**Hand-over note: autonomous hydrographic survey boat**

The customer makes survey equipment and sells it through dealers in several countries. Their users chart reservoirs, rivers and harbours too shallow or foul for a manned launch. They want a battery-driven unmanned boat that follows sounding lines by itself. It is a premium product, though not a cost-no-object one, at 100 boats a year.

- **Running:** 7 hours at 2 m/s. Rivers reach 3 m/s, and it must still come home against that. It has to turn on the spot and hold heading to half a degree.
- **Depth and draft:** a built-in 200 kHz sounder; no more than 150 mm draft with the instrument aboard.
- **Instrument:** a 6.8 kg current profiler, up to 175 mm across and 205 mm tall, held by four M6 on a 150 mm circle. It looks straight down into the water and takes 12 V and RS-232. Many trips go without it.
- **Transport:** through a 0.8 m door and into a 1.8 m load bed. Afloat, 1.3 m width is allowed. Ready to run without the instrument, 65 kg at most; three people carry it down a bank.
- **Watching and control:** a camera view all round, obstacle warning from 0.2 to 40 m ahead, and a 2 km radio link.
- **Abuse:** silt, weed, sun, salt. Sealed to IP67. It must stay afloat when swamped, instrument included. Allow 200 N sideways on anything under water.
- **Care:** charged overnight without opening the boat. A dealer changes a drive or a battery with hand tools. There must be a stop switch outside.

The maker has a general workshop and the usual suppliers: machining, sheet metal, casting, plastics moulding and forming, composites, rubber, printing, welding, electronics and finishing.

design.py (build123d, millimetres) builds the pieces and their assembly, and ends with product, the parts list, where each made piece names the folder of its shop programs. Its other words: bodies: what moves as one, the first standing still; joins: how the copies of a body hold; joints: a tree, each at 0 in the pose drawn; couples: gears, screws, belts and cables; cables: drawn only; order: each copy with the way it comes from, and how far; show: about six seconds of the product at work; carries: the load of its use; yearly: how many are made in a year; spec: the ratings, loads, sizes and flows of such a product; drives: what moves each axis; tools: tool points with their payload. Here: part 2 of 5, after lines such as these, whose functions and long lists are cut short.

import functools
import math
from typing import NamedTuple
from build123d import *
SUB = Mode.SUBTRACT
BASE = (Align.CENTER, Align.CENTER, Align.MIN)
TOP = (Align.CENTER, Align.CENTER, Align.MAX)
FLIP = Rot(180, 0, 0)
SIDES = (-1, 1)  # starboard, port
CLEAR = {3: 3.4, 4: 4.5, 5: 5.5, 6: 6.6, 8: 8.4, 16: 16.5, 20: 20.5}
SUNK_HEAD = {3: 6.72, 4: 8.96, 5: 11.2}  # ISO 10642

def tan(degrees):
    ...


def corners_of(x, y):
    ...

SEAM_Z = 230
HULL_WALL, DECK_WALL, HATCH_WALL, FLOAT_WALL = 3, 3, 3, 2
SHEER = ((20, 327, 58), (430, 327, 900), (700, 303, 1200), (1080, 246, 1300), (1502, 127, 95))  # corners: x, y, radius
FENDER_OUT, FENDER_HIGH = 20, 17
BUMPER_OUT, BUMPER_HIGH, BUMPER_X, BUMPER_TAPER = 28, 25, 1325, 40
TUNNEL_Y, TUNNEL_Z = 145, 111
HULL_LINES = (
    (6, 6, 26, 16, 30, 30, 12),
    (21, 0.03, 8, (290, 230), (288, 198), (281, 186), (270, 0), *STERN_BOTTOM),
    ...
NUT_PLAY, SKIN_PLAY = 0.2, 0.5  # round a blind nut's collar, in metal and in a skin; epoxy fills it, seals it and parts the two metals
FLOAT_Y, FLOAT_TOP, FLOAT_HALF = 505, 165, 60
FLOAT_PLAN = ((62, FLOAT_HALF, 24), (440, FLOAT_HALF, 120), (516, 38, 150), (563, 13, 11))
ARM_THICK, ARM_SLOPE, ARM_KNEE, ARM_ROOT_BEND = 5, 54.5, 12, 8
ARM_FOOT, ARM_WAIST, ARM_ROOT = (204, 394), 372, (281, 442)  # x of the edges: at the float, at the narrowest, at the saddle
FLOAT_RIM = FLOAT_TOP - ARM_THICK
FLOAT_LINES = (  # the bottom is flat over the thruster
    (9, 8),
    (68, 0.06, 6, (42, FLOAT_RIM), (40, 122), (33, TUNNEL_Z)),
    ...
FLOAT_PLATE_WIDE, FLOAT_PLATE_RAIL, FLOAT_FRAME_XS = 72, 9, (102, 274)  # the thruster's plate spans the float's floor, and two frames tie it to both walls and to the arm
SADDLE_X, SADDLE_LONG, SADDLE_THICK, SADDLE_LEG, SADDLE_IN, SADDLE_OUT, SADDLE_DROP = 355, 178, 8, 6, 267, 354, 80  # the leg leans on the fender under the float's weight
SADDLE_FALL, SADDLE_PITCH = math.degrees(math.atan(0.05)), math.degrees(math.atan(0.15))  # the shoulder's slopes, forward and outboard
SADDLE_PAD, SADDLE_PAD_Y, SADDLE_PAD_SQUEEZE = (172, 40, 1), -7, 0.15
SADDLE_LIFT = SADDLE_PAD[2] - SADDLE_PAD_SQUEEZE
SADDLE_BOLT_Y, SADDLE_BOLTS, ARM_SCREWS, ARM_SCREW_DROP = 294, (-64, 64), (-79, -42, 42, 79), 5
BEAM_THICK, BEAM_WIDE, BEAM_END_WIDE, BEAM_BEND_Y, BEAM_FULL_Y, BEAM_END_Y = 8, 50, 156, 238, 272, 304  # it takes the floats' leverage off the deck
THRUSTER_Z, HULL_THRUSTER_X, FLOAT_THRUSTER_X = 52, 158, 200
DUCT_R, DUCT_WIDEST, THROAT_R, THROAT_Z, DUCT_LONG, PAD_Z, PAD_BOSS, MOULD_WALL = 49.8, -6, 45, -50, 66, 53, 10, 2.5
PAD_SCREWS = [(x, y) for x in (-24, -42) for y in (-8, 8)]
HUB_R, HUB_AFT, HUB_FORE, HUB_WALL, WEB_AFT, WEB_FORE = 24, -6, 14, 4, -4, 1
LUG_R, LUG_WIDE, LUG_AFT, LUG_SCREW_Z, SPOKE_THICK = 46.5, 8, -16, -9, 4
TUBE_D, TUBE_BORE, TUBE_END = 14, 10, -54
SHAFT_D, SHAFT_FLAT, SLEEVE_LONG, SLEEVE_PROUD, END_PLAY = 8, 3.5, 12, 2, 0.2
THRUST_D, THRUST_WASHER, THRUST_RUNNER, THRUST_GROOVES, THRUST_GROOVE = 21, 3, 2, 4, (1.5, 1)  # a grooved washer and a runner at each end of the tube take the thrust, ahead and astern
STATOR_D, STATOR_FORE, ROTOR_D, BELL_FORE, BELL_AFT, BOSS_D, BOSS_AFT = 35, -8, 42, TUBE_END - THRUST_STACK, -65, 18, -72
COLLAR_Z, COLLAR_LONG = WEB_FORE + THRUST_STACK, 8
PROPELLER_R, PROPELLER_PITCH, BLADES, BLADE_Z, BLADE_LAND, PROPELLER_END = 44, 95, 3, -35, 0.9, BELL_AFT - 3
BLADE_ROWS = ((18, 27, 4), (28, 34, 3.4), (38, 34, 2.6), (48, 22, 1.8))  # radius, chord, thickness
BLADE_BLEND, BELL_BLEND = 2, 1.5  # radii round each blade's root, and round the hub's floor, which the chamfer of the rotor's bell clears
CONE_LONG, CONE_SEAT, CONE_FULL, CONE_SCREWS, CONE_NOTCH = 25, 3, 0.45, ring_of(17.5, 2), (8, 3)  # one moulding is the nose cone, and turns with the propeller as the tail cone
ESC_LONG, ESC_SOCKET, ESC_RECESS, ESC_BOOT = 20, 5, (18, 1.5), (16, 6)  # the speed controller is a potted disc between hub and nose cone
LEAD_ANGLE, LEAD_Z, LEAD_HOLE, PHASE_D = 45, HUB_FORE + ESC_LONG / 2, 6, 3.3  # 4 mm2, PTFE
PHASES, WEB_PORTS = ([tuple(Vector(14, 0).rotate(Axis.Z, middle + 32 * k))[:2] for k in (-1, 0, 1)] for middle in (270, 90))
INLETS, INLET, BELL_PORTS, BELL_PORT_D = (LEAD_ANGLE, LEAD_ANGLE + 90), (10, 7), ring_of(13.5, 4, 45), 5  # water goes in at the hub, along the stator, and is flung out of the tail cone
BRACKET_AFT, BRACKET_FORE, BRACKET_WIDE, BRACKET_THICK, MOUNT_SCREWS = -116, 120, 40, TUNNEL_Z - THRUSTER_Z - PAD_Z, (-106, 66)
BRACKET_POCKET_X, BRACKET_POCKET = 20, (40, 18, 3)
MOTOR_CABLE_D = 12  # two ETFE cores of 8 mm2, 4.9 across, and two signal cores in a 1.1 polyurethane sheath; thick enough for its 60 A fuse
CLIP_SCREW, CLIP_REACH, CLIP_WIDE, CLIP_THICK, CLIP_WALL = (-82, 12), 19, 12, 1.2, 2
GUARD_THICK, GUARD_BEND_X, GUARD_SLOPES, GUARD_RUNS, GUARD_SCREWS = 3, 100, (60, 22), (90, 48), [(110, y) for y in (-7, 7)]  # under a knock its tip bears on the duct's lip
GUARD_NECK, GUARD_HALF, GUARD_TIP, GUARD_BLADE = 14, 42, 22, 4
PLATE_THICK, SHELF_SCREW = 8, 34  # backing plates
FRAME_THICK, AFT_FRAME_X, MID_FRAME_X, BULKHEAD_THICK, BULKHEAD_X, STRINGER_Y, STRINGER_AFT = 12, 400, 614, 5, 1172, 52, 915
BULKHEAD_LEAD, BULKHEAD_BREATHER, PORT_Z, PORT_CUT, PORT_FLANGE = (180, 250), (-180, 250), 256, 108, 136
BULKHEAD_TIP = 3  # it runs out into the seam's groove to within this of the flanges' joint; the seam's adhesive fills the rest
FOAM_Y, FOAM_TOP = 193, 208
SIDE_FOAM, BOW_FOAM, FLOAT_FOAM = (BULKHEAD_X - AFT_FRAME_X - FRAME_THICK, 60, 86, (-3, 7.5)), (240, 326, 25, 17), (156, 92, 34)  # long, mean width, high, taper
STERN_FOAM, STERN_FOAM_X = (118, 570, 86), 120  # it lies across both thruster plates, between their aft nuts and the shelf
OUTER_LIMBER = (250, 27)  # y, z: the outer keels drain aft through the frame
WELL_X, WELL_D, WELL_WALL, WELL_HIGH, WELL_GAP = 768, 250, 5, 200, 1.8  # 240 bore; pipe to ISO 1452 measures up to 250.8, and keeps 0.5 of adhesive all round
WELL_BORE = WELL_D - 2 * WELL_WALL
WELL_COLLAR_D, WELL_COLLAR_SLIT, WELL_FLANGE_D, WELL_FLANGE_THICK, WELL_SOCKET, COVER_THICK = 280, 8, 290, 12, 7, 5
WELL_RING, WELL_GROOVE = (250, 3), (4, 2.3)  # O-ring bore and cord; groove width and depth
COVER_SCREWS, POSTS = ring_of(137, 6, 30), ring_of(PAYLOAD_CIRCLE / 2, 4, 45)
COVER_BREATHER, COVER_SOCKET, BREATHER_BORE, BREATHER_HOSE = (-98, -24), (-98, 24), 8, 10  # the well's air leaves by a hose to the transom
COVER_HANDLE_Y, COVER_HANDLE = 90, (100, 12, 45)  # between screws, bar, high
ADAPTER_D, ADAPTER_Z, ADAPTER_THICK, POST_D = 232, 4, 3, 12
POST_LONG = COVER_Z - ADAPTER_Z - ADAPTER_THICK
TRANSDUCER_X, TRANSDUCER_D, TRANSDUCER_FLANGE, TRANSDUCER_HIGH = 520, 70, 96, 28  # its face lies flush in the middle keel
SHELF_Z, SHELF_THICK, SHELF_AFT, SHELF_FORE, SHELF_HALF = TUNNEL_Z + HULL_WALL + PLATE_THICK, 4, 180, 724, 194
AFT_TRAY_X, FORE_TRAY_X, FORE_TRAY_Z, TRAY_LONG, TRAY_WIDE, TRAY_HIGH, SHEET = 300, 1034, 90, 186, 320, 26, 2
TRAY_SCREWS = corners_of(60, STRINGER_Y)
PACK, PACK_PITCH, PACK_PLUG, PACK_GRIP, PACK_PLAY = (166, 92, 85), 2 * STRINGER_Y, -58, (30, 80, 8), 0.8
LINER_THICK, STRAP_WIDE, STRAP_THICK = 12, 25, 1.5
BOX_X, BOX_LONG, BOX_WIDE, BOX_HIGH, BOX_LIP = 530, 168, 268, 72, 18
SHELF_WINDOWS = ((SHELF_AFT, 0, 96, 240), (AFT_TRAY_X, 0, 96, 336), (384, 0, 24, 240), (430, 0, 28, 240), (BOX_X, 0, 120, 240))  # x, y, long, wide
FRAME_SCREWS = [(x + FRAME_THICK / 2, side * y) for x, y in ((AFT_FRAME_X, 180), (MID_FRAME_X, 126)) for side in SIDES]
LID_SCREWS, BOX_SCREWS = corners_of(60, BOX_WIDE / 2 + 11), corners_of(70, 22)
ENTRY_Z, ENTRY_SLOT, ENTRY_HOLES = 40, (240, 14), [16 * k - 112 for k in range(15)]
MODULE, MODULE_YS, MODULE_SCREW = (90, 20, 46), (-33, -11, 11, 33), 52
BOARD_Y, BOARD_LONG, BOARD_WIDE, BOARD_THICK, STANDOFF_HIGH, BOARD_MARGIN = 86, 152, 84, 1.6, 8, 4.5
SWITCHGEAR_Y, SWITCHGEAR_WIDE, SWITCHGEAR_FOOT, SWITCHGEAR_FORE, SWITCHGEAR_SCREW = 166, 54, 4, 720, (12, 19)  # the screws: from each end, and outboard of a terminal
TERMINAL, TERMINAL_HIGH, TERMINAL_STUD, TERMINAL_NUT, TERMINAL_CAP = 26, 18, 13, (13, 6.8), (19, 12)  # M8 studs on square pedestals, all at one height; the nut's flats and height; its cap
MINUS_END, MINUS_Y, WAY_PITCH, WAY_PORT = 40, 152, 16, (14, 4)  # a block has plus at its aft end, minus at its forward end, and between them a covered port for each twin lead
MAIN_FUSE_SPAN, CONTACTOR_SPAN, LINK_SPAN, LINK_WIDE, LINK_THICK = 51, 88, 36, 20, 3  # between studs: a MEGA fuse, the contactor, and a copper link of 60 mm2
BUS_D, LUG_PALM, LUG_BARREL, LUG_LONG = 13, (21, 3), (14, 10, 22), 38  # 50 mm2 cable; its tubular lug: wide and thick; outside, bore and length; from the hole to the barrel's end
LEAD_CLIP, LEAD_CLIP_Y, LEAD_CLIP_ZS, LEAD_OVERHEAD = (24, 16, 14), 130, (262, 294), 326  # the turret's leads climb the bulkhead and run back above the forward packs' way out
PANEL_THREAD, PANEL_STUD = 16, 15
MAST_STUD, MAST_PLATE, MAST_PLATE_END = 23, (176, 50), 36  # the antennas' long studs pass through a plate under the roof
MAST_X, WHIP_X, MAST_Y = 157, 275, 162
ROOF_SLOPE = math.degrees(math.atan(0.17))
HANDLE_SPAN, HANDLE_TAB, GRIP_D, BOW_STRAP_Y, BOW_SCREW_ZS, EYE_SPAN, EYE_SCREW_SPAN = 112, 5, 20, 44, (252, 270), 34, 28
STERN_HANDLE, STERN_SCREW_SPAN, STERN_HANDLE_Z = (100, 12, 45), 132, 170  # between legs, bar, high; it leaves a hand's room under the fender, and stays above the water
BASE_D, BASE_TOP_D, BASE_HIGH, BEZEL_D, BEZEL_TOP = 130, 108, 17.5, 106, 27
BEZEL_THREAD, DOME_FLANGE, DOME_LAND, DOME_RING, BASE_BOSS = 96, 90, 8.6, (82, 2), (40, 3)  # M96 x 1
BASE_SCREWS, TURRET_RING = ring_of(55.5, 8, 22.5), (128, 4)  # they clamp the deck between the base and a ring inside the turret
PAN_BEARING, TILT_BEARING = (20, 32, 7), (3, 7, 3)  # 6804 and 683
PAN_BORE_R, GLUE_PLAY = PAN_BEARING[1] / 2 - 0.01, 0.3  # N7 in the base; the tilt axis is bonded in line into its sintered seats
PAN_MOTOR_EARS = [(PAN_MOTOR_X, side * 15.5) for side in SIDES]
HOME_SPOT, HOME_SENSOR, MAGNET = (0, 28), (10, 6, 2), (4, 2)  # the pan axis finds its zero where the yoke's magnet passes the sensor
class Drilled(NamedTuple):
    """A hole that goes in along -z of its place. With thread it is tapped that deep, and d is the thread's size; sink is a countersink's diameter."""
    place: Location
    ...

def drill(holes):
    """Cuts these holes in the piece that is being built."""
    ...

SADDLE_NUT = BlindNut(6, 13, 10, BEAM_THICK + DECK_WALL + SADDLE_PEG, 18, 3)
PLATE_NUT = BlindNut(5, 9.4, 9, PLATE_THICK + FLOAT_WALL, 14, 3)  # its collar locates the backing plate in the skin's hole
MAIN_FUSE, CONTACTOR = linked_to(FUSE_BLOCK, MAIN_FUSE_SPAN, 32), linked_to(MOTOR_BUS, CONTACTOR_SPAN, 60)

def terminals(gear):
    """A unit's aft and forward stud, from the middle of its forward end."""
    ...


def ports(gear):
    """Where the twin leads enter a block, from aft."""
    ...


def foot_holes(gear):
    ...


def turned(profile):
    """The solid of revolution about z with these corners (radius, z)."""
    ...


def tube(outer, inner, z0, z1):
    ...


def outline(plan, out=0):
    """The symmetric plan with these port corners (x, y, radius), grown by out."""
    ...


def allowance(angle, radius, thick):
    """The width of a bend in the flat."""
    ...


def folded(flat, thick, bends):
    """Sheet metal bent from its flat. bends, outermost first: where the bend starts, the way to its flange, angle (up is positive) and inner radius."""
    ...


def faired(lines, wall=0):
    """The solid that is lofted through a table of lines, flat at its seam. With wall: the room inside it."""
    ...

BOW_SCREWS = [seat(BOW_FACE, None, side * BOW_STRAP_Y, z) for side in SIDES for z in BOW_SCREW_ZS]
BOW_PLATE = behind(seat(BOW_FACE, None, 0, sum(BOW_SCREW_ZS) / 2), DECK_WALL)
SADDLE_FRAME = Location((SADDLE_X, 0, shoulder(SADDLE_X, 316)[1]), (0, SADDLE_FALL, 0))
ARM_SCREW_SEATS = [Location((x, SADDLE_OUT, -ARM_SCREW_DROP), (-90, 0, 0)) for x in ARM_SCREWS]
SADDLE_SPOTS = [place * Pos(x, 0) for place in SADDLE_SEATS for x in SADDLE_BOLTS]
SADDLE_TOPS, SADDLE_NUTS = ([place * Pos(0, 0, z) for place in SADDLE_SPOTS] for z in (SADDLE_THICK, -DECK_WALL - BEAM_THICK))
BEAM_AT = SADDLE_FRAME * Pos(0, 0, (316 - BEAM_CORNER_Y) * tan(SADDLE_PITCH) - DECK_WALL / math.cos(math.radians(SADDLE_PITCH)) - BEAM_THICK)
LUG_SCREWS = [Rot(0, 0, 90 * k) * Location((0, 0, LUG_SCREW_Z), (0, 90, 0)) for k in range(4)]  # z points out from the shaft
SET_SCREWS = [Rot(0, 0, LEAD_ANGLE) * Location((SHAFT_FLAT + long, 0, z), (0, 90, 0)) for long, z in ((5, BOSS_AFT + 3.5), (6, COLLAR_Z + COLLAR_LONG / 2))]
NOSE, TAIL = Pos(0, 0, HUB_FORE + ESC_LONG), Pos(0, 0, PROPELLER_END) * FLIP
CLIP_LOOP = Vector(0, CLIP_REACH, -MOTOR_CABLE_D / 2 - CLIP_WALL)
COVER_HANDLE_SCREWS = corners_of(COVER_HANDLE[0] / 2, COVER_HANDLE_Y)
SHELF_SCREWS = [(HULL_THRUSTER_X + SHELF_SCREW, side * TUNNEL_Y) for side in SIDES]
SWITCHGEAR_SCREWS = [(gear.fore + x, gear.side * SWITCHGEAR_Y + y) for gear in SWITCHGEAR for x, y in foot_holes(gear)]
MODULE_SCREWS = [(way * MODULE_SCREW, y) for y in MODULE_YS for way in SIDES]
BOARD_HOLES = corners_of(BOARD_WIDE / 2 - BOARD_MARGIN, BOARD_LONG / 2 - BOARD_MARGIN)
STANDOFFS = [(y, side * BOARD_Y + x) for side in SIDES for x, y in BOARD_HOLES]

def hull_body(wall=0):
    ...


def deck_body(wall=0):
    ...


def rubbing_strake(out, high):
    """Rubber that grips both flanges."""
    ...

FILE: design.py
def make_bow_bumper():
    with BuildPart() as bumper:
        add(rubbing_strake(BUMPER_OUT, BUMPER_HIGH))
        split(bisect_by=Plane.YZ.offset(BUMPER_X))
        half, half_on = (outline(SHEER, out).split(Plane.YZ.offset(x)).bounding_box().max.Y for out, x in ((FENDER_OUT, BUMPER_X), (BUMPER_OUT, BUMPER_X + BUMPER_TAPER)))
        for side in SIDES:  # its ends taper down to the fender
            split(bisect_by=Plane((BUMPER_X, 0, SEAM_Z + side * FENDER_HIGH / 2), z_dir=((BUMPER_HIGH - FENDER_HIGH) / 2, 0, -side * BUMPER_TAPER)))
            split(bisect_by=Plane((BUMPER_X, side * half, 0), z_dir=(half_on - half, -side * BUMPER_TAPER, 0)))
    return bumper.part


def backing_plate(long, wide, middle, holes):
    with BuildPart() as plate:
        with BuildSketch():
            with Locations((middle, 0)):
                RectangleRounded(long, wide, 6)
        extrude(amount=PLATE_THICK)
        drill(holes)
    return plate.part


def tapped(size, spots, thick=PLATE_THICK):
    """Threads through a plate that lies on z = 0."""
    return [Drilled(Pos(x, y, thick), size, thick, thick) for x, y in spots]


def nut_seats(spots):
    """Holes through a backing plate for its nuts."""
    return [Drilled(Pos(x, y, PLATE_THICK), PLATE_NUT.collar_d + NUT_PLAY, PLATE_THICK + 4) for x, y in spots]


THRUSTER_NUTS = [(x, 0) for x in MOUNT_SCREWS]
HANDLE_NUTS, EYE_NUTS, STERN_NUTS = ([(side * span / 2, 0) for side in SIDES] for span in (HANDLE_SPAN, EYE_SCREW_SPAN, STERN_SCREW_SPAN))
BOW_NUTS = [tuple((BOW_PLATE.inverse() * place).position)[:2] for place in BOW_SCREWS]
THRUSTER_PLATE_HOLES = nut_seats(THRUSTER_NUTS) + tapped(4, [(SHELF_SCREW, 0)])
HANDLE_PLATE_HOLES, EYE_PLATE_HOLES, STERN_PLATE_HOLES, BOW_PLATE_HOLES = map(nut_seats, (HANDLE_NUTS, EYE_NUTS, STERN_NUTS, BOW_NUTS))


def make_thruster_plate():
    return backing_plate(MOUNT_SCREWS[1] - MOUNT_SCREWS[0] + 20, 24, sum(MOUNT_SCREWS) / 2, THRUSTER_PLATE_HOLES)


FLOAT_PLATE_HOLES = nut_seats(THRUSTER_NUTS)
MAST_PLATE_HOLES = [Drilled(Pos(x, 0, PLATE_THICK), PANEL_THREAD + NUT_PLAY, PLATE_THICK + 8) for x in (0, (WHIP_X - MAST_X) / math.cos(math.radians(ROOF_SLOPE)))]


def make_float_plate():
    """A ladder whose solid ends back the bracket's screws and edges, and carry the float's frames."""
    (aft, fore), (first, last) = MOUNT_SCREWS, (x - FLOAT_THRUSTER_X for x in FLOAT_FRAME_XS)
    start, end, wide = aft - 12, last + FRAME_THICK + 2, FLOAT_PLATE_WIDE / 2 - 2 * FLOAT_PLATE_RAIL
    with BuildPart() as plate:
        add(backing_plate(end - start, FLOAT_PLATE_WIDE, (start + end) / 2, FLOAT_PLATE_HOLES))
        with BuildSketch():
            with Locations([((first + FRAME_THICK + fore - 10) / 2, side * (FLOAT_PLATE_RAIL + wide / 2)) for side in SIDES]):
                RectangleRounded(fore - first - FRAME_THICK - 26, wide, 6)
        extrude(amount=PLATE_THICK, mode=SUB)
    return plate.part


def make_mast_plate():
    """It spreads a push on an antenna over the roof. The port plate also takes the whip."""
    return backing_plate(*MAST_PLATE, MAST_PLATE[0] / 2 - MAST_PLATE_END, MAST_PLATE_HOLES)


def make_eye_plate():
    return backing_plate(EYE_SCREW_SPAN + 32, 44, 0, EYE_PLATE_HOLES)


def make_stern_plate():
    return backing_plate(STERN_SCREW_SPAN + 28, 44, 0, STERN_PLATE_HOLES)


def make_handle_plate():
    return backing_plate(HANDLE_SPAN + 28, 24, 0, HANDLE_PLATE_HOLES)


def make_bow_plate():
    return backing_plate(2 * BOW_STRAP_Y + 18, 35, 0, BOW_PLATE_HOLES)


# ================================================================ Frames and buoyancy
def across(room, x):
    """A room's section at a station, laid flat: y to the right, z up."""
    cut = room.intersect(Face.make_rect(900, 900, Plane.YZ.offset(x)))
    return Plane.YZ.offset(x).to_local_coords(cut.faces()[0])


AFT_FRAME_HOLES, MID_FRAME_HOLES = ([Drilled(Location((y, SHELF_Z, FRAME_THICK / 2), (-90, 0, 0)), 3.3, 16) for _, y in spots] for spots in (FRAME_SCREWS[:2], FRAME_SCREWS[2:]))


def floor_frame(x, top, windows, holes, limbers=()):
    """A frame that fits the hull and carries the shelf; windows are (y, z, wide, high) and further limber holes (y, z), on both sides."""
    with BuildPart() as frame:
        with BuildSketch():
            add(across(faired(HULL_LINES, HULL_WALL), x))
            add(across(faired(HULL_LINES, HULL_WALL), x + FRAME_THICK), mode=Mode.INTERSECT)
            with Locations((0, top + 100)):
                Rectangle(800, 200, mode=SUB)
            with Locations((0, SHELF_Z + 100)):
                RectangleRounded(2 * SHELF_HALF + 36, 200, 12, mode=SUB)
            for y, z, wide, high in windows:
                with Locations({(side * y, z) for side in SIDES}):
                    SlotOverall(wide, high, mode=SUB)
            with Locations((0, HULL_WALL), *((side * y, z) for y, z in limbers for side in SIDES)):
                Circle(10, mode=SUB)  # limber holes
        extrude(amount=FRAME_THICK, dir=(0, 0, 1))
        drill(holes)
    return frame.part


def make_aft_frame():
    return floor_frame(AFT_FRAME_X, FOAM_TOP, ((0, 66, 130, 72), (266, 76, 50, 48)), AFT_FRAME_HOLES, [OUTER_LIMBER])


def make_mid_frame():
    return floor_frame(MID_FRAME_X, SHELF_Z, ((58, 64, 100, 72), (178, 80, 90, 40)), MID_FRAME_HOLES)


def make_bulkhead():
    """It shuts off the bow, whose air keeps a flooded boat afloat together with the foam."""
    with BuildPart() as bulkhead:
        with BuildSketch() as sketch:
            for room, keep in ((hull_body(HULL_WALL), Keep.BOTTOM), (deck_body(DECK_WALL), Keep.TOP)):
                add(across(room, BULKHEAD_X + BULKHEAD_THICK).split(Plane((0, SEAM_Z, 0), z_dir=(0, 1, 0)), keep))
            Rectangle(sketch.sketch.bounding_box().size.X - 2 * BULKHEAD_TIP, 4 * SEAM_Z, mode=Mode.INTERSECT)
            with Locations(BULKHEAD_LEAD, BULKHEAD_BREATHER):
                Circle(CLEAR[PANEL_THREAD] / 2, mode=SUB)
            with Locations((0, PORT_Z)):
                Circle(PORT_CUT / 2 + 0.2, mode=SUB)
        extrude(amount=BULKHEAD_THICK, dir=(0, 0, 1))
    return bulkhead.part


def make_inspection_port():
    """A ring with a screw lid; through it a hand reaches the bow antenna's nut."""
    cut, rim = PORT_CUT / 2, PORT_FLANGE / 2
    with BuildPart() as port:
        add(turned([(0, -6), (cut - 5, -6), (cut - 5, -14), (cut, -14), (cut, 0), (rim, 0), (rim, 2), (rim - 4, 4), (cut - 8, 4), (cut - 10, -3), (0, -3)]))
        with Locations((0, 0, -3)):
            Box(8, PORT_CUT - 14, 6, align=BASE)
    return port.part


STRINGER_HOLES = [Drilled(Location((FORE_TRAY_X + x, FORE_TRAY_Z, FRAME_THICK / 2), (-90, 0, 0)), 3.3, 22) for x, _ in TRAY_SCREWS[::2]]


def stringer_outline():
    keel = faired(HULL_LINES, HULL_WALL).intersect(Face.make_rect(4000, 900, Plane.XZ))
    with BuildSketch(mode=Mode.PRIVATE) as sketch:
        with Locations((STRINGER_AFT, 0)):
            Rectangle(BULKHEAD_X - STRINGER_AFT, FORE_TRAY_Z, align=Align.MIN)
        add(Plane.XZ.to_local_coords(keel.faces()[0]), mode=Mode.INTERSECT)
        with Locations((FORE_TRAY_X, FORE_TRAY_Z)):
            RectangleRounded(STRAP_WIDE + 9, 10, 3.5, mode=SUB)
        with Locations((FORE_TRAY_X, 53)):
            Circle(20, mode=SUB)
    return sketch.sketch


def make_stringer():
    with BuildPart() as stringer:
        extrude(stringer_outline(), FRAME_THICK, dir=(0, 0, 1))
        drill(STRINGER_HOLES)
    return stringer.part


def foam_block(long, wide, high, tapers):
    """Closed-cell foam whose starboard and port sides draw in toward the bow by these angles."""
    with BuildPart() as block:
        with BuildSketch():
            Polygon([(way * side * long / 2, side * wide / 2 - way * long / 2 * tan(taper)) for side, taper in zip(SIDES, tapers) for way in (1, -1)], align=None)
        extrude(amount=high / 2, both=True)
    return block.part


def make_bow_foam():
    return foam_block(*BOW_FOAM[:3], (BOW_FOAM[3], BOW_FOAM[3]))


def make_side_foam():
    return foam_block(*SIDE_FOAM)


def make_stern_foam():
    with BuildPart() as block:
        Box(*STERN_FOAM, align=BASE)
    return block.part


# ================================================================ Floats
def float_holes():
    return [Drilled(Pos(FLOAT_THRUSTER_X + x, 0, TUNNEL_Z) * FLIP, PLATE_NUT.collar_d + SKIN_PLAY, 6) for x in MOUNT_SCREWS]


def make_float_hull():
    with BuildPart() as shell:
        with BuildSketch(Plane.XY.offset(FLOAT_RIM)):
            add(outline(FLOAT_PLAN, -1))
        extrude(amount=-FLOAT_WALL)
        add(faired(FLOAT_LINES))
        add(faired(FLOAT_LINES, FLOAT_WALL), mode=SUB)
        drill(float_holes())
    return shell.part


def make_float_frame():
    """It stands on the thruster's plate and is bonded to it, to both walls and to the arm."""
    floor = TUNNEL_Z + FLOAT_WALL + PLATE_THICK
    with BuildPart() as frame:
        with BuildSketch():
            add(across(faired(FLOAT_LINES, FLOAT_WALL), FLOAT_FRAME_XS[0]))
            with Locations((0, floor)):
                Rectangle(4 * FLOAT_HALF, FLOAT_RIM - floor, align=(Align.CENTER, Align.MIN), mode=Mode.INTERSECT)
        extrude(amount=FRAME_THICK, dir=(0, 0, 1))
    return frame.part


def make_float_foam():
    with BuildPart() as core:
        Box(*FLOAT_FOAM, align=TOP)
    return core.part


ARM_SIN, ARM_COS = math.sin(math.radians(ARM_SLOPE)), math.cos(math.radians(ARM_SLOPE))
ARM_RUN = (FLOAT_Y - FLOAT_HALF - SADDLE_OUT - ARM_THICK - ARM_KNEE * ARM_SIN - ARM_ROOT_BEND * (1 - ARM_SIN)) / ARM_COS
ARM_ROOT_Z = FLOAT_TOP + ARM_KNEE * (1 - ARM_COS) + ARM_RUN * ARM_SIN + ARM_ROOT_BEND * ARM_COS
ARM_KNEE_Y = FLOAT_HALF + allowance(ARM_SLOPE, ARM_KNEE, ARM_THICK)  # where the knee ends, in the flat
ARM_ROOT_Y = ARM_KNEE_Y + ARM_RUN


def arm_bends(side):
    return [((0, -side * ARM_ROOT_Y), (0, -side), 90 - ARM_SLOPE, ARM_ROOT_BEND), ((0, -side * FLOAT_HALF), (0, -side), ARM_SLOPE, ARM_KNEE)]


def arm_flat(side):
    """The float's deck, the swept arm and the flange that meets the saddle, in one blank."""
    lip = ARM_ROOT_Y + allowance(90 - ARM_SLOPE, ARM_ROOT_BEND, ARM_THICK)

    def on_flange(x, z):
        point = (SADDLE_FRAME * Pos(x, 0, z)).position
        return point.X, lip + point.Z - ARM_ROOT_Z

    top = [on_flange(way * (SADDLE_LONG / 2 + 1), 2.5) for way in SIDES]
    with BuildSketch(mode=Mode.PRIVATE) as sketch:
        add(outline(FLOAT_PLAN))
        with BuildLine():
            waist, root, knee = (ARM_WAIST, ARM_KNEE_Y + 26), (ARM_ROOT[1], ARM_ROOT_Y - 1), ARM_KNEE_Y + 1  # the edges cross both bends squarely
            edge = Polyline(waist, root, (root[0], lip + 2), (top[1][0], lip + 6), top[1], top[0], (top[0][0], lip + 2), (ARM_ROOT[0], lip + 2), (ARM_ROOT[0], root[1]),
                            (ARM_FOOT[0], knee), (ARM_FOOT[0], 0), (ARM_FOOT[1], 0), (ARM_FOOT[1], knee))
            ThreePointArc(edge @ 1, (ARM_WAIST + 3, knee + 7), waist)
        make_face()
        with Locations([on_flange(x, -ARM_SCREW_DROP) for x in ARM_SCREWS]):
            Circle(CLEAR[5] / 2, mode=SUB)
    return sketch.sketch if side < 0 else sketch.sketch.mirror(Plane.XZ)


def make_float_arm(side):
    with BuildPart() as arm:
        add(folded(arm_flat(side), ARM_THICK, arm_bends(side)))
    return arm.part


def saddle_section():
    """Corners (y, z) of the extrusion that lies on the shoulder and hangs past the fender."""
    def top(y, lift=0):
        return y, (316 - y) * tan(SADDLE_PITCH) + lift / math.cos(math.radians(SADDLE_PITCH))

    inner = SADDLE_OUT - SADDLE_LEG
    return [top(SADDLE_IN, SADDLE_LIFT), top(322, SADDLE_LIFT), (326, -11), (inner - 4, -11), (inner, -15), (inner, -SADDLE_DROP), (SADDLE_OUT, -SADDLE_DROP),
            top(SADDLE_OUT, SADDLE_THICK), top(SADDLE_IN + 4, SADDLE_THICK), top(SADDLE_IN, SADDLE_THICK - 3)]


SADDLE_HOLES = [*(Drilled(place, 5, 16, 13) for place in ARM_SCREW_SEATS), *(Drilled(SADDLE_FRAME.inverse() * place, SADDLE_NUT.collar_d + SKIN_PLAY, SADDLE_THICK + 4) for place in SADDLE_TOPS[2:])]


def make_saddle():
    with BuildPart() as saddle:
        with BuildSketch(Plane.YZ):
            Polygon(saddle_section(), align=None)
        extrude(amount=SADDLE_LONG / 2, both=True)
        drill(SADDLE_HOLES)
    return saddle.part


def make_saddle_pad():
    """It saves the paint."""
    with BuildPart() as pad:
        with BuildSketch():
            with Locations((0, SADDLE_PAD_Y)):
                RectangleRounded(*SADDLE_PAD[:2], 4)
            with Locations([(x, 0) for x in SADDLE_BOLTS]):
                Circle((SADDLE_NUT.collar_d + SKIN_PLAY) / 2, mode=SUB)
        extrude(amount=SADDLE_PAD[2])
    return pad.part


BEAM_BENDS = [((0, side * BEAM_BEND_Y), (0, side), -SADDLE_PITCH, BEAM_THICK) for side in SIDES]
BEAM_HOLES = [Drilled(BEAM_AT.inverse() * place * Pos(0, 0, -DECK_WALL), SADDLE_NUT.collar_d + NUT_PLAY, BEAM_THICK + 4) for place in SADDLE_SPOTS]


def beam_flat():
    quarter_plan = [(BEAM_WIDE / 2, BEAM_BEND_Y + 6), (BEAM_END_WIDE / 2, BEAM_FULL_Y), (BEAM_END_WIDE / 2, BEAM_END_Y)]
    half = quarter_plan + [(-x, y) for x, y in reversed(quarter_plan)]
    with BuildSketch(mode=Mode.PRIVATE) as sketch:
        Polygon(half + [(-x, -y) for x, y in half], align=None)
        fillet(sketch.vertices(), 6)
    return sketch.sketch


def make_saddle_beam():
    with BuildPart() as beam:
        add(folded(beam_flat(), BEAM_THICK, BEAM_BENDS))
        drill(BEAM_HOLES)
    return beam.part


# ================================================================ Thruster
def cone(wall=0):
    """A streamlined cap of the hub's diameter. With wall: the room inside it."""
    r, tip = HUB_R - wall, CONE_LONG - wall
    with BuildPart(mode=Mode.PRIVATE) as cap:
        with BuildSketch(Plane.XZ):
            with BuildLine():
                Polyline((0, tip), (0, 0), (r, 0))
                Bezier((r, 0), (r - 0.3, 0.6 * tip), (CONE_FULL * r, tip), (0, tip))
            make_face()
        revolve(axis=Axis.Z)
    return cap.part


PAD = Plane((0, PAD_Z, sum(x for x, _ in PAD_SCREWS) / 4), x_dir=(1, 0, 0), z_dir=(0, 1, 0))
PAD_SIZE = (2 * PAD_SCREWS[1][1] + PAD_BOSS, PAD_SCREWS[0][0] - PAD_SCREWS[2][0] + PAD_BOSS)
DUCT_HOLES = [Drilled(place * Pos(0, 0, DUCT_R - 0.3), CLEAR[3], 5, sink=SUNK_HEAD[3]) for place in LUG_SCREWS]


def duct_moulding():
    """Nozzle and mounting pad; the propeller comes out through its open end."""
    with BuildPart(mode=Mode.PRIVATE) as duct:
        with BuildSketch(Plane.XZ):
            with BuildLine():
                inside = Polyline((THROAT_R + 0.5, DUCT_WIDEST), (THROAT_R, THROAT_Z), (THROAT_R + 0.8, -DUCT_LONG), (THROAT_R + 3, -DUCT_LONG), (DUCT_R, DUCT_WIDEST))
                lip = Line((THROAT_R + 2.4, 0), (DUCT_R - 1.2, 0))
                RadiusArc(inside @ 0, lip @ 0, 12)
                RadiusArc(lip @ 1, inside @ 1, 20)
            make_face()
        revolve(axis=Axis.Z)
        spots = [(y, x) for x, y in corners_of(PAD_SIZE[1] / 2 - PAD_BOSS / 2, PAD_SIZE[0] / 2 - PAD_BOSS / 2)]
        with BuildPart(mode=Mode.PRIVATE) as pad:
            with BuildSketch(PAD):
                RectangleRounded(*PAD_SIZE, PAD_BOSS / 2)
            extrude(amount=-8, taper=-1)
            with BuildSketch(PAD):
                Rectangle(PAD_SIZE[0] - 4, PAD_SIZE[1] - 4)
                with Locations([(math.copysign(PAD_SIZE[0] / 2, x), math.copysign(PAD_SIZE[1] / 2, y)) for x, y in spots]):
                    RectangleRounded(2 * PAD_BOSS - 1, 2 * PAD_BOSS - 1, PAD_BOSS / 2 - 0.5, mode=SUB)
            extrude(amount=-8, taper=1, mode=SUB)
            Cylinder(THROAT_R + 2, DUCT_LONG, align=TOP, mode=SUB)
        add(pad.part)
        with BuildSketch(Plane.XY.offset(LUG_AFT)):
            with PolarLocations(LUG_R - 5, 4):
                Rectangle(10, LUG_WIDE + 0.3)
        extrude(amount=-LUG_AFT, taper=-0.7, mode=SUB)
        drill([Drilled(PAD.location * Pos(spot), 5, 6.5) for spot in spots])  # M4 inserts
    return duct.part


def make_duct():
    with BuildPart() as duct:
        add(duct_moulding())
        drill(DUCT_HOLES)
    return duct.part


STATOR_BASE_HOLES = [*(Drilled(place * Pos(0, 0, LUG_R), 3, 7.5, 6.2) for place in LUG_SCREWS), *(Drilled(Pos(x, y, HUB_FORE), 3, 11, 9) for x, y in CONE_SCREWS)]

def stator_base_casting(stock=0):
    """Hub, four arms and the bearing tube, with stock on the faces that are turned."""
    seat_r, end = TUBE_D / 2 + stock, TUBE_END - stock
    with BuildPart(mode=Mode.PRIVATE) as base:
        add(turned([(0, WEB_FORE), (HUB_R - HUB_WALL, WEB_FORE), (HUB_R - HUB_WALL, HUB_FORE), (HUB_R, HUB_FORE), (HUB_R, HUB_AFT), (HUB_R - HUB_WALL, HUB_AFT), (HUB_R - HUB_WALL, WEB_AFT),
                    (10, WEB_AFT), (10, STATOR_FORE - stock), (seat_r, STATOR_FORE - stock), (seat_r, end), (0, end)]))
        for angle in range(0, 360, 90):
            with BuildSketch(Plane.XZ.rotated((0, 0, angle))):
                Polygon((HUB_R - 1, HUB_FORE - 1), (HUB_R - 1, HUB_AFT), (HUB_R + 2, HUB_AFT), (LUG_R - 7, LUG_AFT + 1), (LUG_R - 7, -2), align=None)
            extrude(amount=SPOKE_THICK / 2, both=True)
        with Locations((0, 0, -2)):
            with PolarLocations(LUG_R - 4.5, 4):
                Box(9, LUG_WIDE, -LUG_AFT - 2, align=TOP)
        with Locations([(x, y, WEB_FORE) for x, y in CONE_SCREWS]):
            Cylinder(4, HUB_FORE - WEB_FORE, align=BASE)
        with Locations([Rot(0, 0, angle) * Pos(HUB_R - 2, 0, HUB_FORE) for angle in INLETS]):
            Box(12, *INLET, align=TOP, mode=SUB)  # for the water, and for the key of the collar's screw
        with Locations([(x, y, WEB_FORE) for x, y in PHASES + WEB_PORTS]):
            Cylinder(LEAD_HOLE / 2, WEB_FORE - WEB_AFT, align=TOP, mode=SUB)  # one for each phase wire, and three for the water
    return base.part


def make_stator_base():
    with BuildPart() as base:
        add(stator_base_casting())
        add(tube(TUBE_D + 1, TUBE_D - 0.06, TUBE_END, STATOR_FORE), mode=SUB)  # glue line under the stator
        add(turned([(TUBE_D / 2 - 0.53, TUBE_END), (TUBE_D / 2 + 0.5, TUBE_END), (TUBE_D / 2 + 0.5, TUBE_END + 1.03)]), mode=SUB)
        drill([Drilled(Pos(0, 0, TUBE_END) * FLIP, TUBE_BORE, WEB_FORE - TUBE_END + 1, sink=TUBE_BORE + 0.8), *STATOR_BASE_HOLES])
    return base.part


def make_stator():
    with BuildPart() as stator:
        add(tube(STATOR_D, TUBE_D, TUBE_END, STATOR_FORE))
        with BuildSketch(Plane.XY.offset(STATOR_FORE)):
            with PolarLocations(STATOR_D / 2, 12, 0):
                Rectangle(3, 1.6)
        extrude(amount=TUBE_END, mode=SUB)
    return stator.part


def make_rotor():
    """The magnet can with its end bell."""
    gap_r = STATOR_D / 2 + 0.5
    with BuildPart() as rotor:
        add(turned([(SHAFT_D / 2, BELL_FORE), (gap_r, BELL_FORE), (gap_r, HUB_AFT - 1), (ROTOR_D / 2, HUB_AFT - 1), (ROTOR_D / 2, BELL_AFT + BELL_BLEND), (ROTOR_D / 2 - BELL_BLEND, BELL_AFT),
                    (BOSS_D / 2, BELL_AFT), (BOSS_D / 2, BOSS_AFT), (SHAFT_D / 2, BOSS_AFT)]))
        with BuildSketch(Plane.XY.offset(HUB_AFT)):
            with PolarLocations(gap_r, 14):
                Rectangle(3, 1.5)
        extrude(amount=BELL_FORE - HUB_AFT + 3, mode=SUB)
        drill([Drilled(SET_SCREWS[0], 4, 6), *(Drilled(Pos(x, y, BELL_AFT) * FLIP, d, BELL_FORE - BELL_AFT) for d, spots in ((3, CONE_SCREWS), (BELL_PORT_D, BELL_PORTS)) for x, y in spots)])
    return rotor.part


SHAFT_R, SHAFT_FORE, FLAT_LONG = SHAFT_D / 2 - 0.015, COLLAR_Z + COLLAR_LONG, 5


def make_shaft():
    with BuildPart() as shaft:
        with Locations((0, 0, BOSS_AFT)):
            Cylinder(SHAFT_R, SHAFT_FORE - BOSS_AFT, align=BASE)
        chamfer(shaft.edges().filter_by(GeomType.CIRCLE), 0.4)
        with Locations([(SHAFT_FLAT + 2, 0, place.position.Z) for place in SET_SCREWS]):
            Box(4, SHAFT_D, FLAT_LONG, mode=SUB)
    return shaft.part


def make_sleeve():
    with BuildPart() as sleeve:
        add(tube(TUBE_BORE + 0.03, SHAFT_D + 0.04, SLEEVE_PROUD - SLEEVE_LONG, SLEEVE_PROUD))
    return sleeve.part


def make_thrust_washer():
    """The sleeve's end centres it. Its grooves feed the lapped face with water and let the silt out."""
    with BuildPart() as washer:
        add(tube(THRUST_D, TUBE_BORE + 0.1, 0, THRUST_WASHER))
        with BuildSketch(Plane.XY.offset(THRUST_WASHER)):
            with PolarLocations(THRUST_D / 2, THRUST_GROOVES):
                Rectangle(THRUST_D - 4, THRUST_GROOVE[0])
        extrude(amount=-THRUST_GROOVE[1], mode=SUB)
    return washer.part


def make_collar():
    with BuildPart() as collar:
        add(tube(2 * SHAFT_D, SHAFT_D, COLLAR_Z, SHAFT_FORE))
        drill([Drilled(SET_SCREWS[1], 4, 7)])
    return collar.part


def blade_edge(radius, chord):
    """From the middle of a blade's section to its forward edge: across, and along the shaft."""
    return Vector(2 * math.pi * radius, PROPELLER_PITCH).normalized() * (chord / 2)


def make_propeller(hand):
    """hand: 1 for a right-hand screw, -1 for a left-hand one. The hub fits over the rotor."""
    can, mouth = ROTOR_D / 2 + 0.1, HUB_AFT - 1
    with BuildPart() as propeller:
        for radius, chord, thick in BLADE_ROWS:
            y, z, _ = blade_edge(radius, chord)
            with BuildSketch(Plane((radius, 0, BLADE_Z), x_dir=(0, 1, 0), z_dir=(1, 0, 0))):
                with BuildLine():
                    face, back = [ThreePointArc((-hand * y, side * BLADE_LAND / 2 - z), (0, side * thick * chord / (4 * y)), (hand * y, side * BLADE_LAND / 2 + z)) for side in SIDES]
                    for end in (0, 1):
                        Line(face @ end, back @ end)
                make_face()
        loft()
        add(tube(4 * PROPELLER_R, 2 * PROPELLER_R, -DUCT_LONG, 0), mode=SUB)
        add([propeller.part.rotate(Axis.Z, 360 * k / BLADES) for k in range(1, BLADES)])
        hub = turned([(BOSS_D / 2 + 0.2, PROPELLER_END), (HUB_R - 0.2, PROPELLER_END), (HUB_R + 0.3, BLADE_Z), (HUB_R - 0.2, mouth), (BOSS_D / 2 + 0.2, mouth)])
        add(hub.rotate(Axis.Z, 180 / BLADES))
        fillet(propeller.edges(Select.NEW), BLADE_BLEND)
        with BuildPart(mode=SUB) as pocket:
            add(turned([(0, BELL_AFT), (can, BELL_AFT), (can + 0.7, mouth - 0.5), (can + 1.2, mouth), (0, mouth)]))
            fillet(pocket.faces().sort_by(Axis.Z)[0].edges(), BELL_BLEND)
        drill([Drilled(TAIL * Pos(spot), d, 4) for d, spots in ((CLEAR[3], CONE_SCREWS), (BELL_PORT_D, BELL_PORTS)) for spot in spots])
    return propeller.part


def make_nose_cone():
    with BuildPart() as nose:
        add(cone())
        with BuildPart(mode=SUB):
            add(cone(MOULD_WALL))
            with Locations(CONE_SCREWS):
                Cone(4.8, 5.2, CONE_LONG, align=BASE, mode=SUB)
        with BuildSketch():
            Rectangle(CONE_NOTCH[0], 3 * HUB_R)
        extrude(amount=CONE_NOTCH[1], taper=5, mode=SUB)  # the cooling water leaves here
        with Locations([(x, y, CONE_SEAT) for x, y in CONE_SCREWS]):
            Cone(3.1, 3.5, CONE_LONG, align=BASE, mode=SUB)
        drill([Drilled(Pos(x, y, CONE_SEAT), CLEAR[3], 4) for x, y in CONE_SCREWS])
    return nose.part


def make_speed_controller():
    """The stator's wires plug into its three sealed sockets; its cable is potted in."""
    with BuildPart() as esc:
        add(tube(2 * HUB_R, 0, HUB_FORE, HUB_FORE + ESC_LONG))
        with Locations([(x, y, HUB_FORE) for x, y in PHASES]):
            Cylinder(LEAD_HOLE / 2, ESC_SOCKET, align=TOP)
        with Locations(Rot(0, 0, LEAD_ANGLE) * Location((0, 0, LEAD_Z), (0, 90, 0))):
            Cylinder(ESC_BOOT[0] / 2, HUB_R + ESC_BOOT[1], align=BASE)
        drill([Drilled(Pos(0, 0, HUB_FORE) * FLIP, *ESC_RECESS), *(Drilled(NOSE * Pos(spot), CLEAR[3], ESC_LONG) for spot in CONE_SCREWS)])
    return esc.part


BRACKET_PLAN = ((BRACKET_AFT, 11, 9), (-84, BRACKET_WIDE / 2, 60), (60, BRACKET_WIDE / 2, 150), (BRACKET_FORE, 14, 8))
BRACKET_TOP_HOLES = [*(Drilled(Pos(x, y, BRACKET_THICK), CLEAR[4], BRACKET_THICK, sink=SUNK_HEAD[4] + 0.4) for x, y in PAD_SCREWS), *tapped(4, [*GUARD_SCREWS, CLIP_SCREW], BRACKET_THICK)]
BRACKET_UNDER_HOLES = [Drilled(Pos(x, 0) * FLIP, CLEAR[5], BRACKET_THICK, sink=SUNK_HEAD[5]) for x in MOUNT_SCREWS]


def make_bracket():
    with BuildPart() as bracket:
        extrude(outline(BRACKET_PLAN), BRACKET_THICK)
        with BuildSketch(Plane.XY.offset(BRACKET_THICK)):
            with Locations((BRACKET_POCKET_X, 0)):
                RectangleRounded(*BRACKET_POCKET[:2], 6)
        extrude(amount=-BRACKET_POCKET[2], mode=SUB)
        drill(BRACKET_TOP_HOLES + BRACKET_UNDER_HOLES)
    return bracket.part


def make_cable_clip():
    """It takes a pull on the motor's cable off the speed controller."""
    with BuildPart() as clip:
        with BuildSketch(Plane.YZ):
            with Locations((-6, 0)):
                Rectangle(CLIP_REACH + 6, CLIP_THICK, align=(Align.MIN, Align.MAX))
            with Locations((CLIP_LOOP.Y, CLIP_LOOP.Z - 0.02)):
                Circle(MOTOR_CABLE_D / 2 + CLIP_WALL)
                Circle(MOTOR_CABLE_D / 2, mode=SUB)
        extrude(amount=CLIP_WIDE / 2, both=True)
        drill([Drilled(Pos(), CLEAR[4], CLIP_THICK)])
    return clip.part


GUARD_KNEE = GUARD_BEND_X - allowance(GUARD_SLOPES[0], GUARD_THICK, GUARD_THICK) - GUARD_RUNS[0]
GUARD_BENDS = [((GUARD_KNEE, 0), (-1, 0), GUARD_SLOPES[0] - GUARD_SLOPES[1], GUARD_THICK), ((GUARD_BEND_X, 0), (-1, 0), -GUARD_SLOPES[0], GUARD_THICK)]


def guard_flat():
    """A fan of five blades that sweeps weed under the nose cone and the duct; they run parallel through the knee."""
    neck, fore, aft = GUARD_BEND_X - 12, GUARD_KNEE + 6, GUARD_KNEE - allowance(*GUARD_BENDS[0][2:], GUARD_THICK) - 6
    tip, blade, middle = aft + 6 - GUARD_RUNS[1], GUARD_BLADE / 2, GUARD_HALF / 2 - 1
    slots = (((neck - 8, blade, 6), (fore, blade, middle - blade), (aft, blade, middle - blade), (tip + 5, blade, 10)),  # x, and the y of both edges
             ((neck - 20, 12, 17), (fore, middle + blade, GUARD_HALF - 4.5), (aft, middle + blade, GUARD_HALF - 4.5), (tip + 8, 14.5, 20)))
    with BuildSketch(mode=Mode.PRIVATE) as sketch:
        add(outline(((tip, GUARD_TIP, 12), (aft, GUARD_HALF, 10), (fore, GUARD_HALF, 10), (neck, GUARD_NECK, 10), (BRACKET_FORE - 1, GUARD_NECK, 5))))
        for side in SIDES:
            for rows in slots:
                Polygon([(x, side * y) for x, y, _ in rows] + [(x, side * y) for x, _, y in reversed(rows)], align=None, mode=SUB)
        with Locations(GUARD_SCREWS):
            Circle(CLEAR[4] / 2, mode=SUB)
    return sketch.sketch


def make_weed_guard():
    with BuildPart() as guard:
        add(folded(guard_flat(), GUARD_THICK, GUARD_BENDS))
    return guard.part


# ================================================================ Sensor well
def make_well_tube():
    with BuildPart() as well:
        add(tube(WELL_D, WELL_BORE, HULL_WALL, WELL_HIGH))
    return well.part


def make_well_collar():
    """It is slit, so that it springs round a pipe of any tolerance; adhesive fills the slit."""
    with BuildPart() as collar:
        add(tube(WELL_COLLAR_D, WELL_D + GLUE_PLAY, 0, FRAME_THICK))
        with Locations((WELL_D / 2, 0)):
            Box(WELL_COLLAR_D - WELL_D + 2, WELL_COLLAR_SLIT, FRAME_THICK, align=BASE, mode=SUB)
    return collar.part


WELL_FLANGE_HOLES = tapped(5, COVER_SCREWS, WELL_FLANGE_THICK)


def make_well_flange():
    with BuildPart() as flange:
        add(tube(WELL_FLANGE_D, WELL_BORE, 0, WELL_FLANGE_THICK))
        Cylinder((WELL_D + WELL_GAP) / 2, WELL_SOCKET, align=BASE, mode=SUB)
        add(tube(sum(WELL_RING) + WELL_GROOVE[0], sum(WELL_RING) - WELL_GROOVE[0], WELL_FLANGE_THICK - WELL_GROOVE[1], WELL_FLANGE_THICK), mode=SUB)
        drill(WELL_FLANGE_HOLES)
    return flange.part


def make_well_cover():
    with BuildPart() as cover:
        with BuildSketch():
            Circle(WELL_FLANGE_D / 2)
            for size, spots in ((5, COVER_SCREWS), (6, POSTS + COVER_HANDLE_SCREWS), (PANEL_THREAD, (COVER_BREATHER, COVER_SOCKET))):
                with Locations(spots):
                    Circle(CLEAR[size] / 2, mode=SUB)
        extrude(amount=COVER_THICK)
    return cover.part


COVER_HANDLE_HOLES = [Drilled(Pos(side * COVER_HANDLE[0] / 2, 0) * FLIP, 6, 14) for side in SIDES]


def make_cover_handle():
    span, bar, high = COVER_HANDLE
    with BuildPart() as handle:
        with BuildLine(Plane.XZ):
            FilletPolyline((-span / 2, 0), (-span / 2, high - bar / 2), (span / 2, high - bar / 2), (span / 2, 0), radius=1.5 * bar)
        with BuildSketch():
            with Locations((-span / 2, 0)):
                Circle(bar / 2)
        sweep()
        drill(COVER_HANDLE_HOLES)
    return handle.part


POST_HOLES = [Drilled(place, 6, 17, 15) for place in (FLIP, Pos(0, 0, POST_LONG))]


def make_well_post():
    with BuildPart() as post:
        Cylinder(POST_D / 2, POST_LONG, align=BASE)
        chamfer(post.edges().filter_by(GeomType.CIRCLE), 0.5)
        drill(POST_HOLES)
    return post.part


def make_well_adapter():
    """The blank that fairs the well's mouth while no instrument is carried; the well floods and drains round it."""
    with BuildPart() as adapter:
        with BuildSketch():
            Circle(ADAPTER_D / 2)
            with Locations(POSTS):
                Circle(CLEAR[6] / 2, mode=SUB)
        extrude(amount=ADAPTER_THICK)
    return adapter.part


def make_transducer():
    r, rim = TRANSDUCER_D / 2, TRANSDUCER_FLANGE / 2
    with BuildPart() as transducer:
        add(turned([(0, -HULL_WALL), (r - 0.5, -HULL_WALL), (r, 0.5 - HULL_WALL), (r, 0), (rim, 0), (rim, 4), (r, 4), (r, TRANSDUCER_HIGH - 8), (8, TRANSDUCER_HIGH - 4), (7, TRANSDUCER_HIGH), (0, TRANSDUCER_HIGH)]))
    return transducer.part


# ================================================================ Batteries and electrics
AROUND = ((1, 0), (-1, 0), (0, 1), (0, -1))
SQUARE_BEND = allowance(90, SHEET, SHEET)


def pan_flat(long, wide, wall):
    """The cross that folds up to a pan of these outer sizes; wall is how far each side reaches past its bend's start."""
    floor = (long - 4 * SHEET, wide - 4 * SHEET)
    with BuildSketch(mode=Mode.PRIVATE) as sketch:
        RectangleRounded(floor[0] + 2 * wall, floor[1] - 1, 2)
        RectangleRounded(floor[0] - 1, floor[1] + 2 * wall, 2)
    return sketch.sketch


def pan_bends(long, wide, out, angle):
    return [((x * (long / 2 - 2 * SHEET + out), y * (wide / 2 - 2 * SHEET + out)), (x, y), angle, SHEET) for x, y in AROUND]


TRAY_BENDS = pan_bends(TRAY_LONG, TRAY_WIDE, 0, 90)


def tray_flat():
    with BuildSketch(mode=Mode.PRIVATE) as sketch:
        add(pan_flat(TRAY_LONG, TRAY_WIDE, SQUARE_BEND + TRAY_HIGH - 2 * SHEET))
        with Locations(TRAY_SCREWS):
            Circle(2.5, mode=SUB)
        with GridLocations(0, PACK_PITCH, 1, 3):
            RectangleRounded(120, 52, 12, mode=SUB)
    return sketch.sketch


def make_battery_tray():
    with BuildPart() as tray:
        add(folded(tray_flat(), SHEET, TRAY_BENDS))
    return tray.part


LINER_HOLES = [Drilled(Pos(x, y, LINER_THICK), CLEAR[4], LINER_THICK + 2) for x, y in TRAY_SCREWS]


def make_tray_liner():
    """A rigid grid with a pocket for each pack."""
    with BuildPart() as liner:
        with BuildSketch():
            RectangleRounded(TRAY_LONG - 4 * SHEET, TRAY_WIDE - 4 * SHEET, 6)
            with GridLocations(0, PACK_PITCH, 1, 3):
                RectangleRounded(PACK[0] + PACK_PLAY, PACK[1] + PACK_PLAY, 6, mode=SUB)
        extrude(amount=LINER_THICK)
        drill(LINER_HOLES)
    return liner.part


def make_battery():
    with BuildPart() as pack:
        with BuildSketch():
            RectangleRounded(*PACK[:2], 6)
        extrude(amount=PACK[2])
        fillet(pack.faces().sort_by(Axis.Z)[-1].edges(), 4)
        with Locations((PACK_PLUG, 0, PACK[2])):
            Box(14, 26, 8, align=BASE)  # keyed XT90 plug
        with Locations((-PACK_PLUG, 0, PACK[2])):
            Box(16, 34, 1, align=TOP, mode=SUB)  # charge display
        reach, wide, bar = PACK_GRIP
        with BuildSketch(Plane.XY.offset(PACK[2] - 2 * bar)):
            with Locations((-PACK[0] / 2, 0)):
                RectangleRounded(2 * reach, wide, 12)
                RectangleRounded(2 * (reach - bar), wide - bar, 6, mode=SUB)
        extrude(amount=bar)  # grip
    return pack.part


def make_strap():
    half, top, packs = TRAY_WIDE / 2, SHEET + PACK[2], PACK_PITCH + PACK[1] / 2
    with BuildPart() as strap:
        with BuildSketch(Plane.YZ):
            hugged = Polygon((-half, 0), (half, 0), (half, TRAY_HIGH), (packs, top), (-packs, top), (-half, TRAY_HIGH), align=None)
            offset(amount=STRAP_THICK)
            add(hugged, mode=SUB)
        extrude(amount=STRAP_WIDE / 2, both=True)
        with Locations((0, 0, top)):
            Box(STRAP_WIDE + 6, 40, 9, align=BASE)  # cam buckle
    return strap.part


SHELF_HOLES = tapped(4, [*SWITCHGEAR_SCREWS, *((x + dx, y) for x, spots in ((BOX_X, BOX_SCREWS), (AFT_TRAY_X, TRAY_SCREWS)) for dx, y in spots)], SHELF_THICK)


def shelf_outline():
    with BuildSketch(mode=Mode.PRIVATE) as sketch:
        add(outline(((SHELF_AFT, TUNNEL_Y + 18, 10), (205, TUNNEL_Y + 18, 20), (240, SHELF_HALF, 20), (SHELF_FORE, SHELF_HALF, 6))))
        with Locations((WELL_X, 0)):
            Circle(WELL_FLANGE_D / 2 + 2, mode=SUB)
        for x, y, long, wide in SHELF_WINDOWS:
            with Locations((x, y)):
                RectangleRounded(long, wide, 8, mode=SUB)
        for d, spots in ((CLEAR[4], SHELF_SCREWS + FRAME_SCREWS), (PLATE_NUT.head_d + 2, [(HULL_THRUSTER_X + MOUNT_SCREWS[1], y) for _, y in SHELF_SCREWS])):
            with Locations(spots):
                Circle(d / 2, mode=SUB)
    return sketch.sketch


def make_shelf():
    with BuildPart() as shelf:
        extrude(shelf_outline(), SHELF_THICK)
        drill(SHELF_HOLES)
    return shelf.part


def make_switchgear(gear):
    """A fuse block, fuse holder, contactor or bus on its foot plate: a main terminal at each end, and the covered fuses or the contactor's can between them."""
    aft, fore = TERMINAL - gear.long, -(MINUS_END if gear.ways else TERMINAL)
    with BuildPart() as unit:
        Box(gear.long, SWITCHGEAR_WIDE, SWITCHGEAR_FOOT, align=(Align.MAX, Align.CENTER, Align.MIN))
        with BuildSketch():
            with Locations(((aft + fore) / 2, 0)):
                RectangleRounded(fore - aft, SWITCHGEAR_WIDE, SWITCHGEAR_WIDE / 2 - 1 if gear is CONTACTOR else 4)
        extrude(amount=gear.high)
        with Locations(terminals(gear)):
            Box(TERMINAL, TERMINAL, TERMINAL_HIGH, align=BASE)
            Cylinder(4, TERMINAL_HIGH + TERMINAL_STUD, align=BASE)
        if gear.ways:
            with Locations([(x, y, gear.high) for x, y in ports(gear)]):
                Cylinder(WAY_PORT[0] / 2, WAY_PORT[1], align=BASE)
        drill([Drilled(Pos(x, y, SWITCHGEAR_FOOT), CLEAR[4], SWITCHGEAR_FOOT) for x, y in foot_holes(gear)])
    return unit.part


def link_outline():
    with BuildSketch(mode=Mode.PRIVATE) as sketch:
        with Locations((LINK_SPAN / 2, 0)):
            RectangleRounded(LINK_SPAN + TERMINAL - 2, LINK_WIDE, 3)
        with Locations((0, 0), (LINK_SPAN, 0)):
            Circle(CLEAR[8] / 2 + 0.3, mode=SUB)
    return sketch.sketch


def make_bus_link():
    """It joins the fuse block to the main fuse, and the contactor to the motor bus."""
    with BuildPart() as link:
        extrude(link_outline(), LINK_THICK)
    return link.part


def make_cable_lug():
    (wide, thick), (outer, bore, long) = LUG_PALM, LUG_BARREL
    with BuildPart() as lug:
        with BuildSketch():
            with Locations(((LUG_LONG - long - 6) / 2, 0)):
                RectangleRounded(LUG_LONG - long + 14, wide, 6)
            Circle(CLEAR[8] / 2, mode=SUB)
        extrude(amount=thick)
        with BuildSketch(Plane((LUG_LONG, 0, outer / 2 + 0.5), z_dir=(-1, 0, 0))):
            Circle(outer / 2)
        extrude(amount=long)
        drill([Drilled(Location((LUG_LONG, 0, outer / 2 + 0.5), (0, 90, 0)), bore, long - 4)])
    return lug.part


def make_terminal_cap():
    """It stretches over the nut's flats, and keeps a dropped tool off the stud."""
    d, high = TERMINAL_CAP
    with BuildPart() as cap:
        Cylinder(d / 2, high, align=BASE)
        fillet(cap.faces().sort_by(Axis.Z)[-1].edges(), 2)
        with BuildSketch():
            RegularPolygon(TERMINAL_NUT[0] / 2 - 0.2, 6, major_radius=False)
        extrude(amount=high - 1.5, mode=SUB)
    return cap.part


BOX_SIDE = SQUARE_BEND + BOX_HIGH - 4 * SHEET  # in the flat, from the start of a wall's bend to the start of its lip's
BOX_BENDS = pan_bends(BOX_LONG, BOX_WIDE, BOX_SIDE, -90)[2:] + pan_bends(BOX_LONG, BOX_WIDE, 0, 90)


def box_flat():
    with BuildSketch(mode=Mode.PRIVATE) as sketch:
        add(pan_flat(BOX_LONG, BOX_WIDE, BOX_SIDE + 2 * SHEET))
        RectangleRounded(BOX_LONG - 4 * SHEET - 1, BOX_WIDE + 2 * (BOX_SIDE + SQUARE_BEND + BOX_LIP - 3 * SHEET), 2)  # the side walls carry lips
        with Locations([(side * (BOX_LONG / 2 + SQUARE_BEND + ENTRY_Z - 4 * SHEET), 0) for side in SIDES]):
            RectangleRounded(ENTRY_SLOT[1], ENTRY_SLOT[0], 4, mode=SUB)
        lip_spots = [(x, math.copysign(abs(y) + BOX_SIDE + SQUARE_BEND - 3 * SHEET, y)) for x, y in LID_SCREWS]
        for d, spots in ((5.4, lip_spots), (4.2, STANDOFFS + MODULE_SCREWS), (CLEAR[4], BOX_SCREWS)):
            with Locations(spots):
                Circle(d / 2, mode=SUB)
    return sketch.sketch


def make_control_box():
    with BuildPart() as box:
        add(folded(box_flat(), SHEET, BOX_BENDS))
    return box.part


def lid_outline():
    with BuildSketch(mode=Mode.PRIVATE) as sketch:
        RectangleRounded(BOX_LONG + 2 * SHEET, BOX_WIDE + 2 * BOX_LIP, 6)
        with Locations(LID_SCREWS):
            Circle(CLEAR[4] / 2, mode=SUB)
    return sketch.sketch


def make_box_lid():
    with BuildPart() as lid:
        extrude(lid_outline(), SHEET)
    return lid.part


def make_cable_entry():
    """A split rubber plate that closes round leads with their plugs on, and snaps into the wall."""
    with BuildPart() as entry:
        for z, thick, out in ((0, 3, 4), (-SHEET, SHEET, 0), (-SHEET - 1.5, 1.5, 0.8)):
            with BuildSketch(Plane.XY.offset(z)):
                RectangleRounded(ENTRY_SLOT[0] + 2 * out, ENTRY_SLOT[1] + 2 * out, 4 + out)
            extrude(amount=thick)
        drill([Drilled(Pos(x, 0, 3), 7, 8) for x in ENTRY_HOLES])
    return entry.part


def make_module():
    """The case of the sounder, router, radio or satellite receiver; it stands on edge, on two ears."""
    with BuildPart() as module:
        Box(*MODULE, align=BASE)
        fillet(module.edges().filter_by(Axis.Z), 4)
        Box(2 * MODULE_SCREW + 10, MODULE[1] - 8, SHEET, align=BASE)
        drill([Drilled(Pos(way * MODULE_SCREW, 0, SHEET), CLEAR[3], SHEET) for way in SIDES])
    return module.part


def bare_board():
    with BuildPart() as board:
        with BuildSketch():
            RectangleRounded(BOARD_WIDE, BOARD_LONG, 3)
            with Locations(BOARD_HOLES):
                Circle(1.6, mode=SUB)
        extrude(amount=BOARD_THICK)
    return board.part


def make_power_board():
    return bare_board()


def make_control_board():
    return bare_board()


def make_lead_clip():
    """A saddle for two leads side by side."""
    wide, long, high = LEAD_CLIP
    with BuildPart() as clip:
        Box(wide, long, 2, align=BASE)
        with BuildSketch(Plane.XZ):
            Rectangle(wide - 8, high, align=(Align.CENTER, Align.MIN))
            with Locations((0, high / 2 + 1)):
                SlotOverall(12, 6, mode=SUB)
        extrude(amount=long / 4, both=True)
    return clip.part


def make_block(long, wide, high):
    """A small potted unit."""
    with BuildPart() as block:
        Box(long, wide, high, align=BASE)
        fillet(block.edges().filter_by(Axis.Z), 2)
    return block.part


# ================================================================ Camera
CAMERA_BASE_HOLES = [*(Drilled(Pos(spot) * FLIP, 3, 9, 7) for spot in BASE_SCREWS), *(Drilled(Pos(spot) * FLIP, 3, PAN_BEARING[2], PAN_BEARING[2]) for spot in PAN_MOTOR_EARS),
                     Drilled(Pos(HOME_SPOT) * FLIP, 3, PAN_BEARING[2] + 1)]
BASE_OUTSIDE = [(BASE_BOSS[0] / 2, -BASE_BOSS[1]), (BASE_BOSS[0] / 2, 0), (BASE_D / 2, 0), (BASE_D / 2, 1.5), (BASE_TOP_D / 2, BASE_HIGH)]
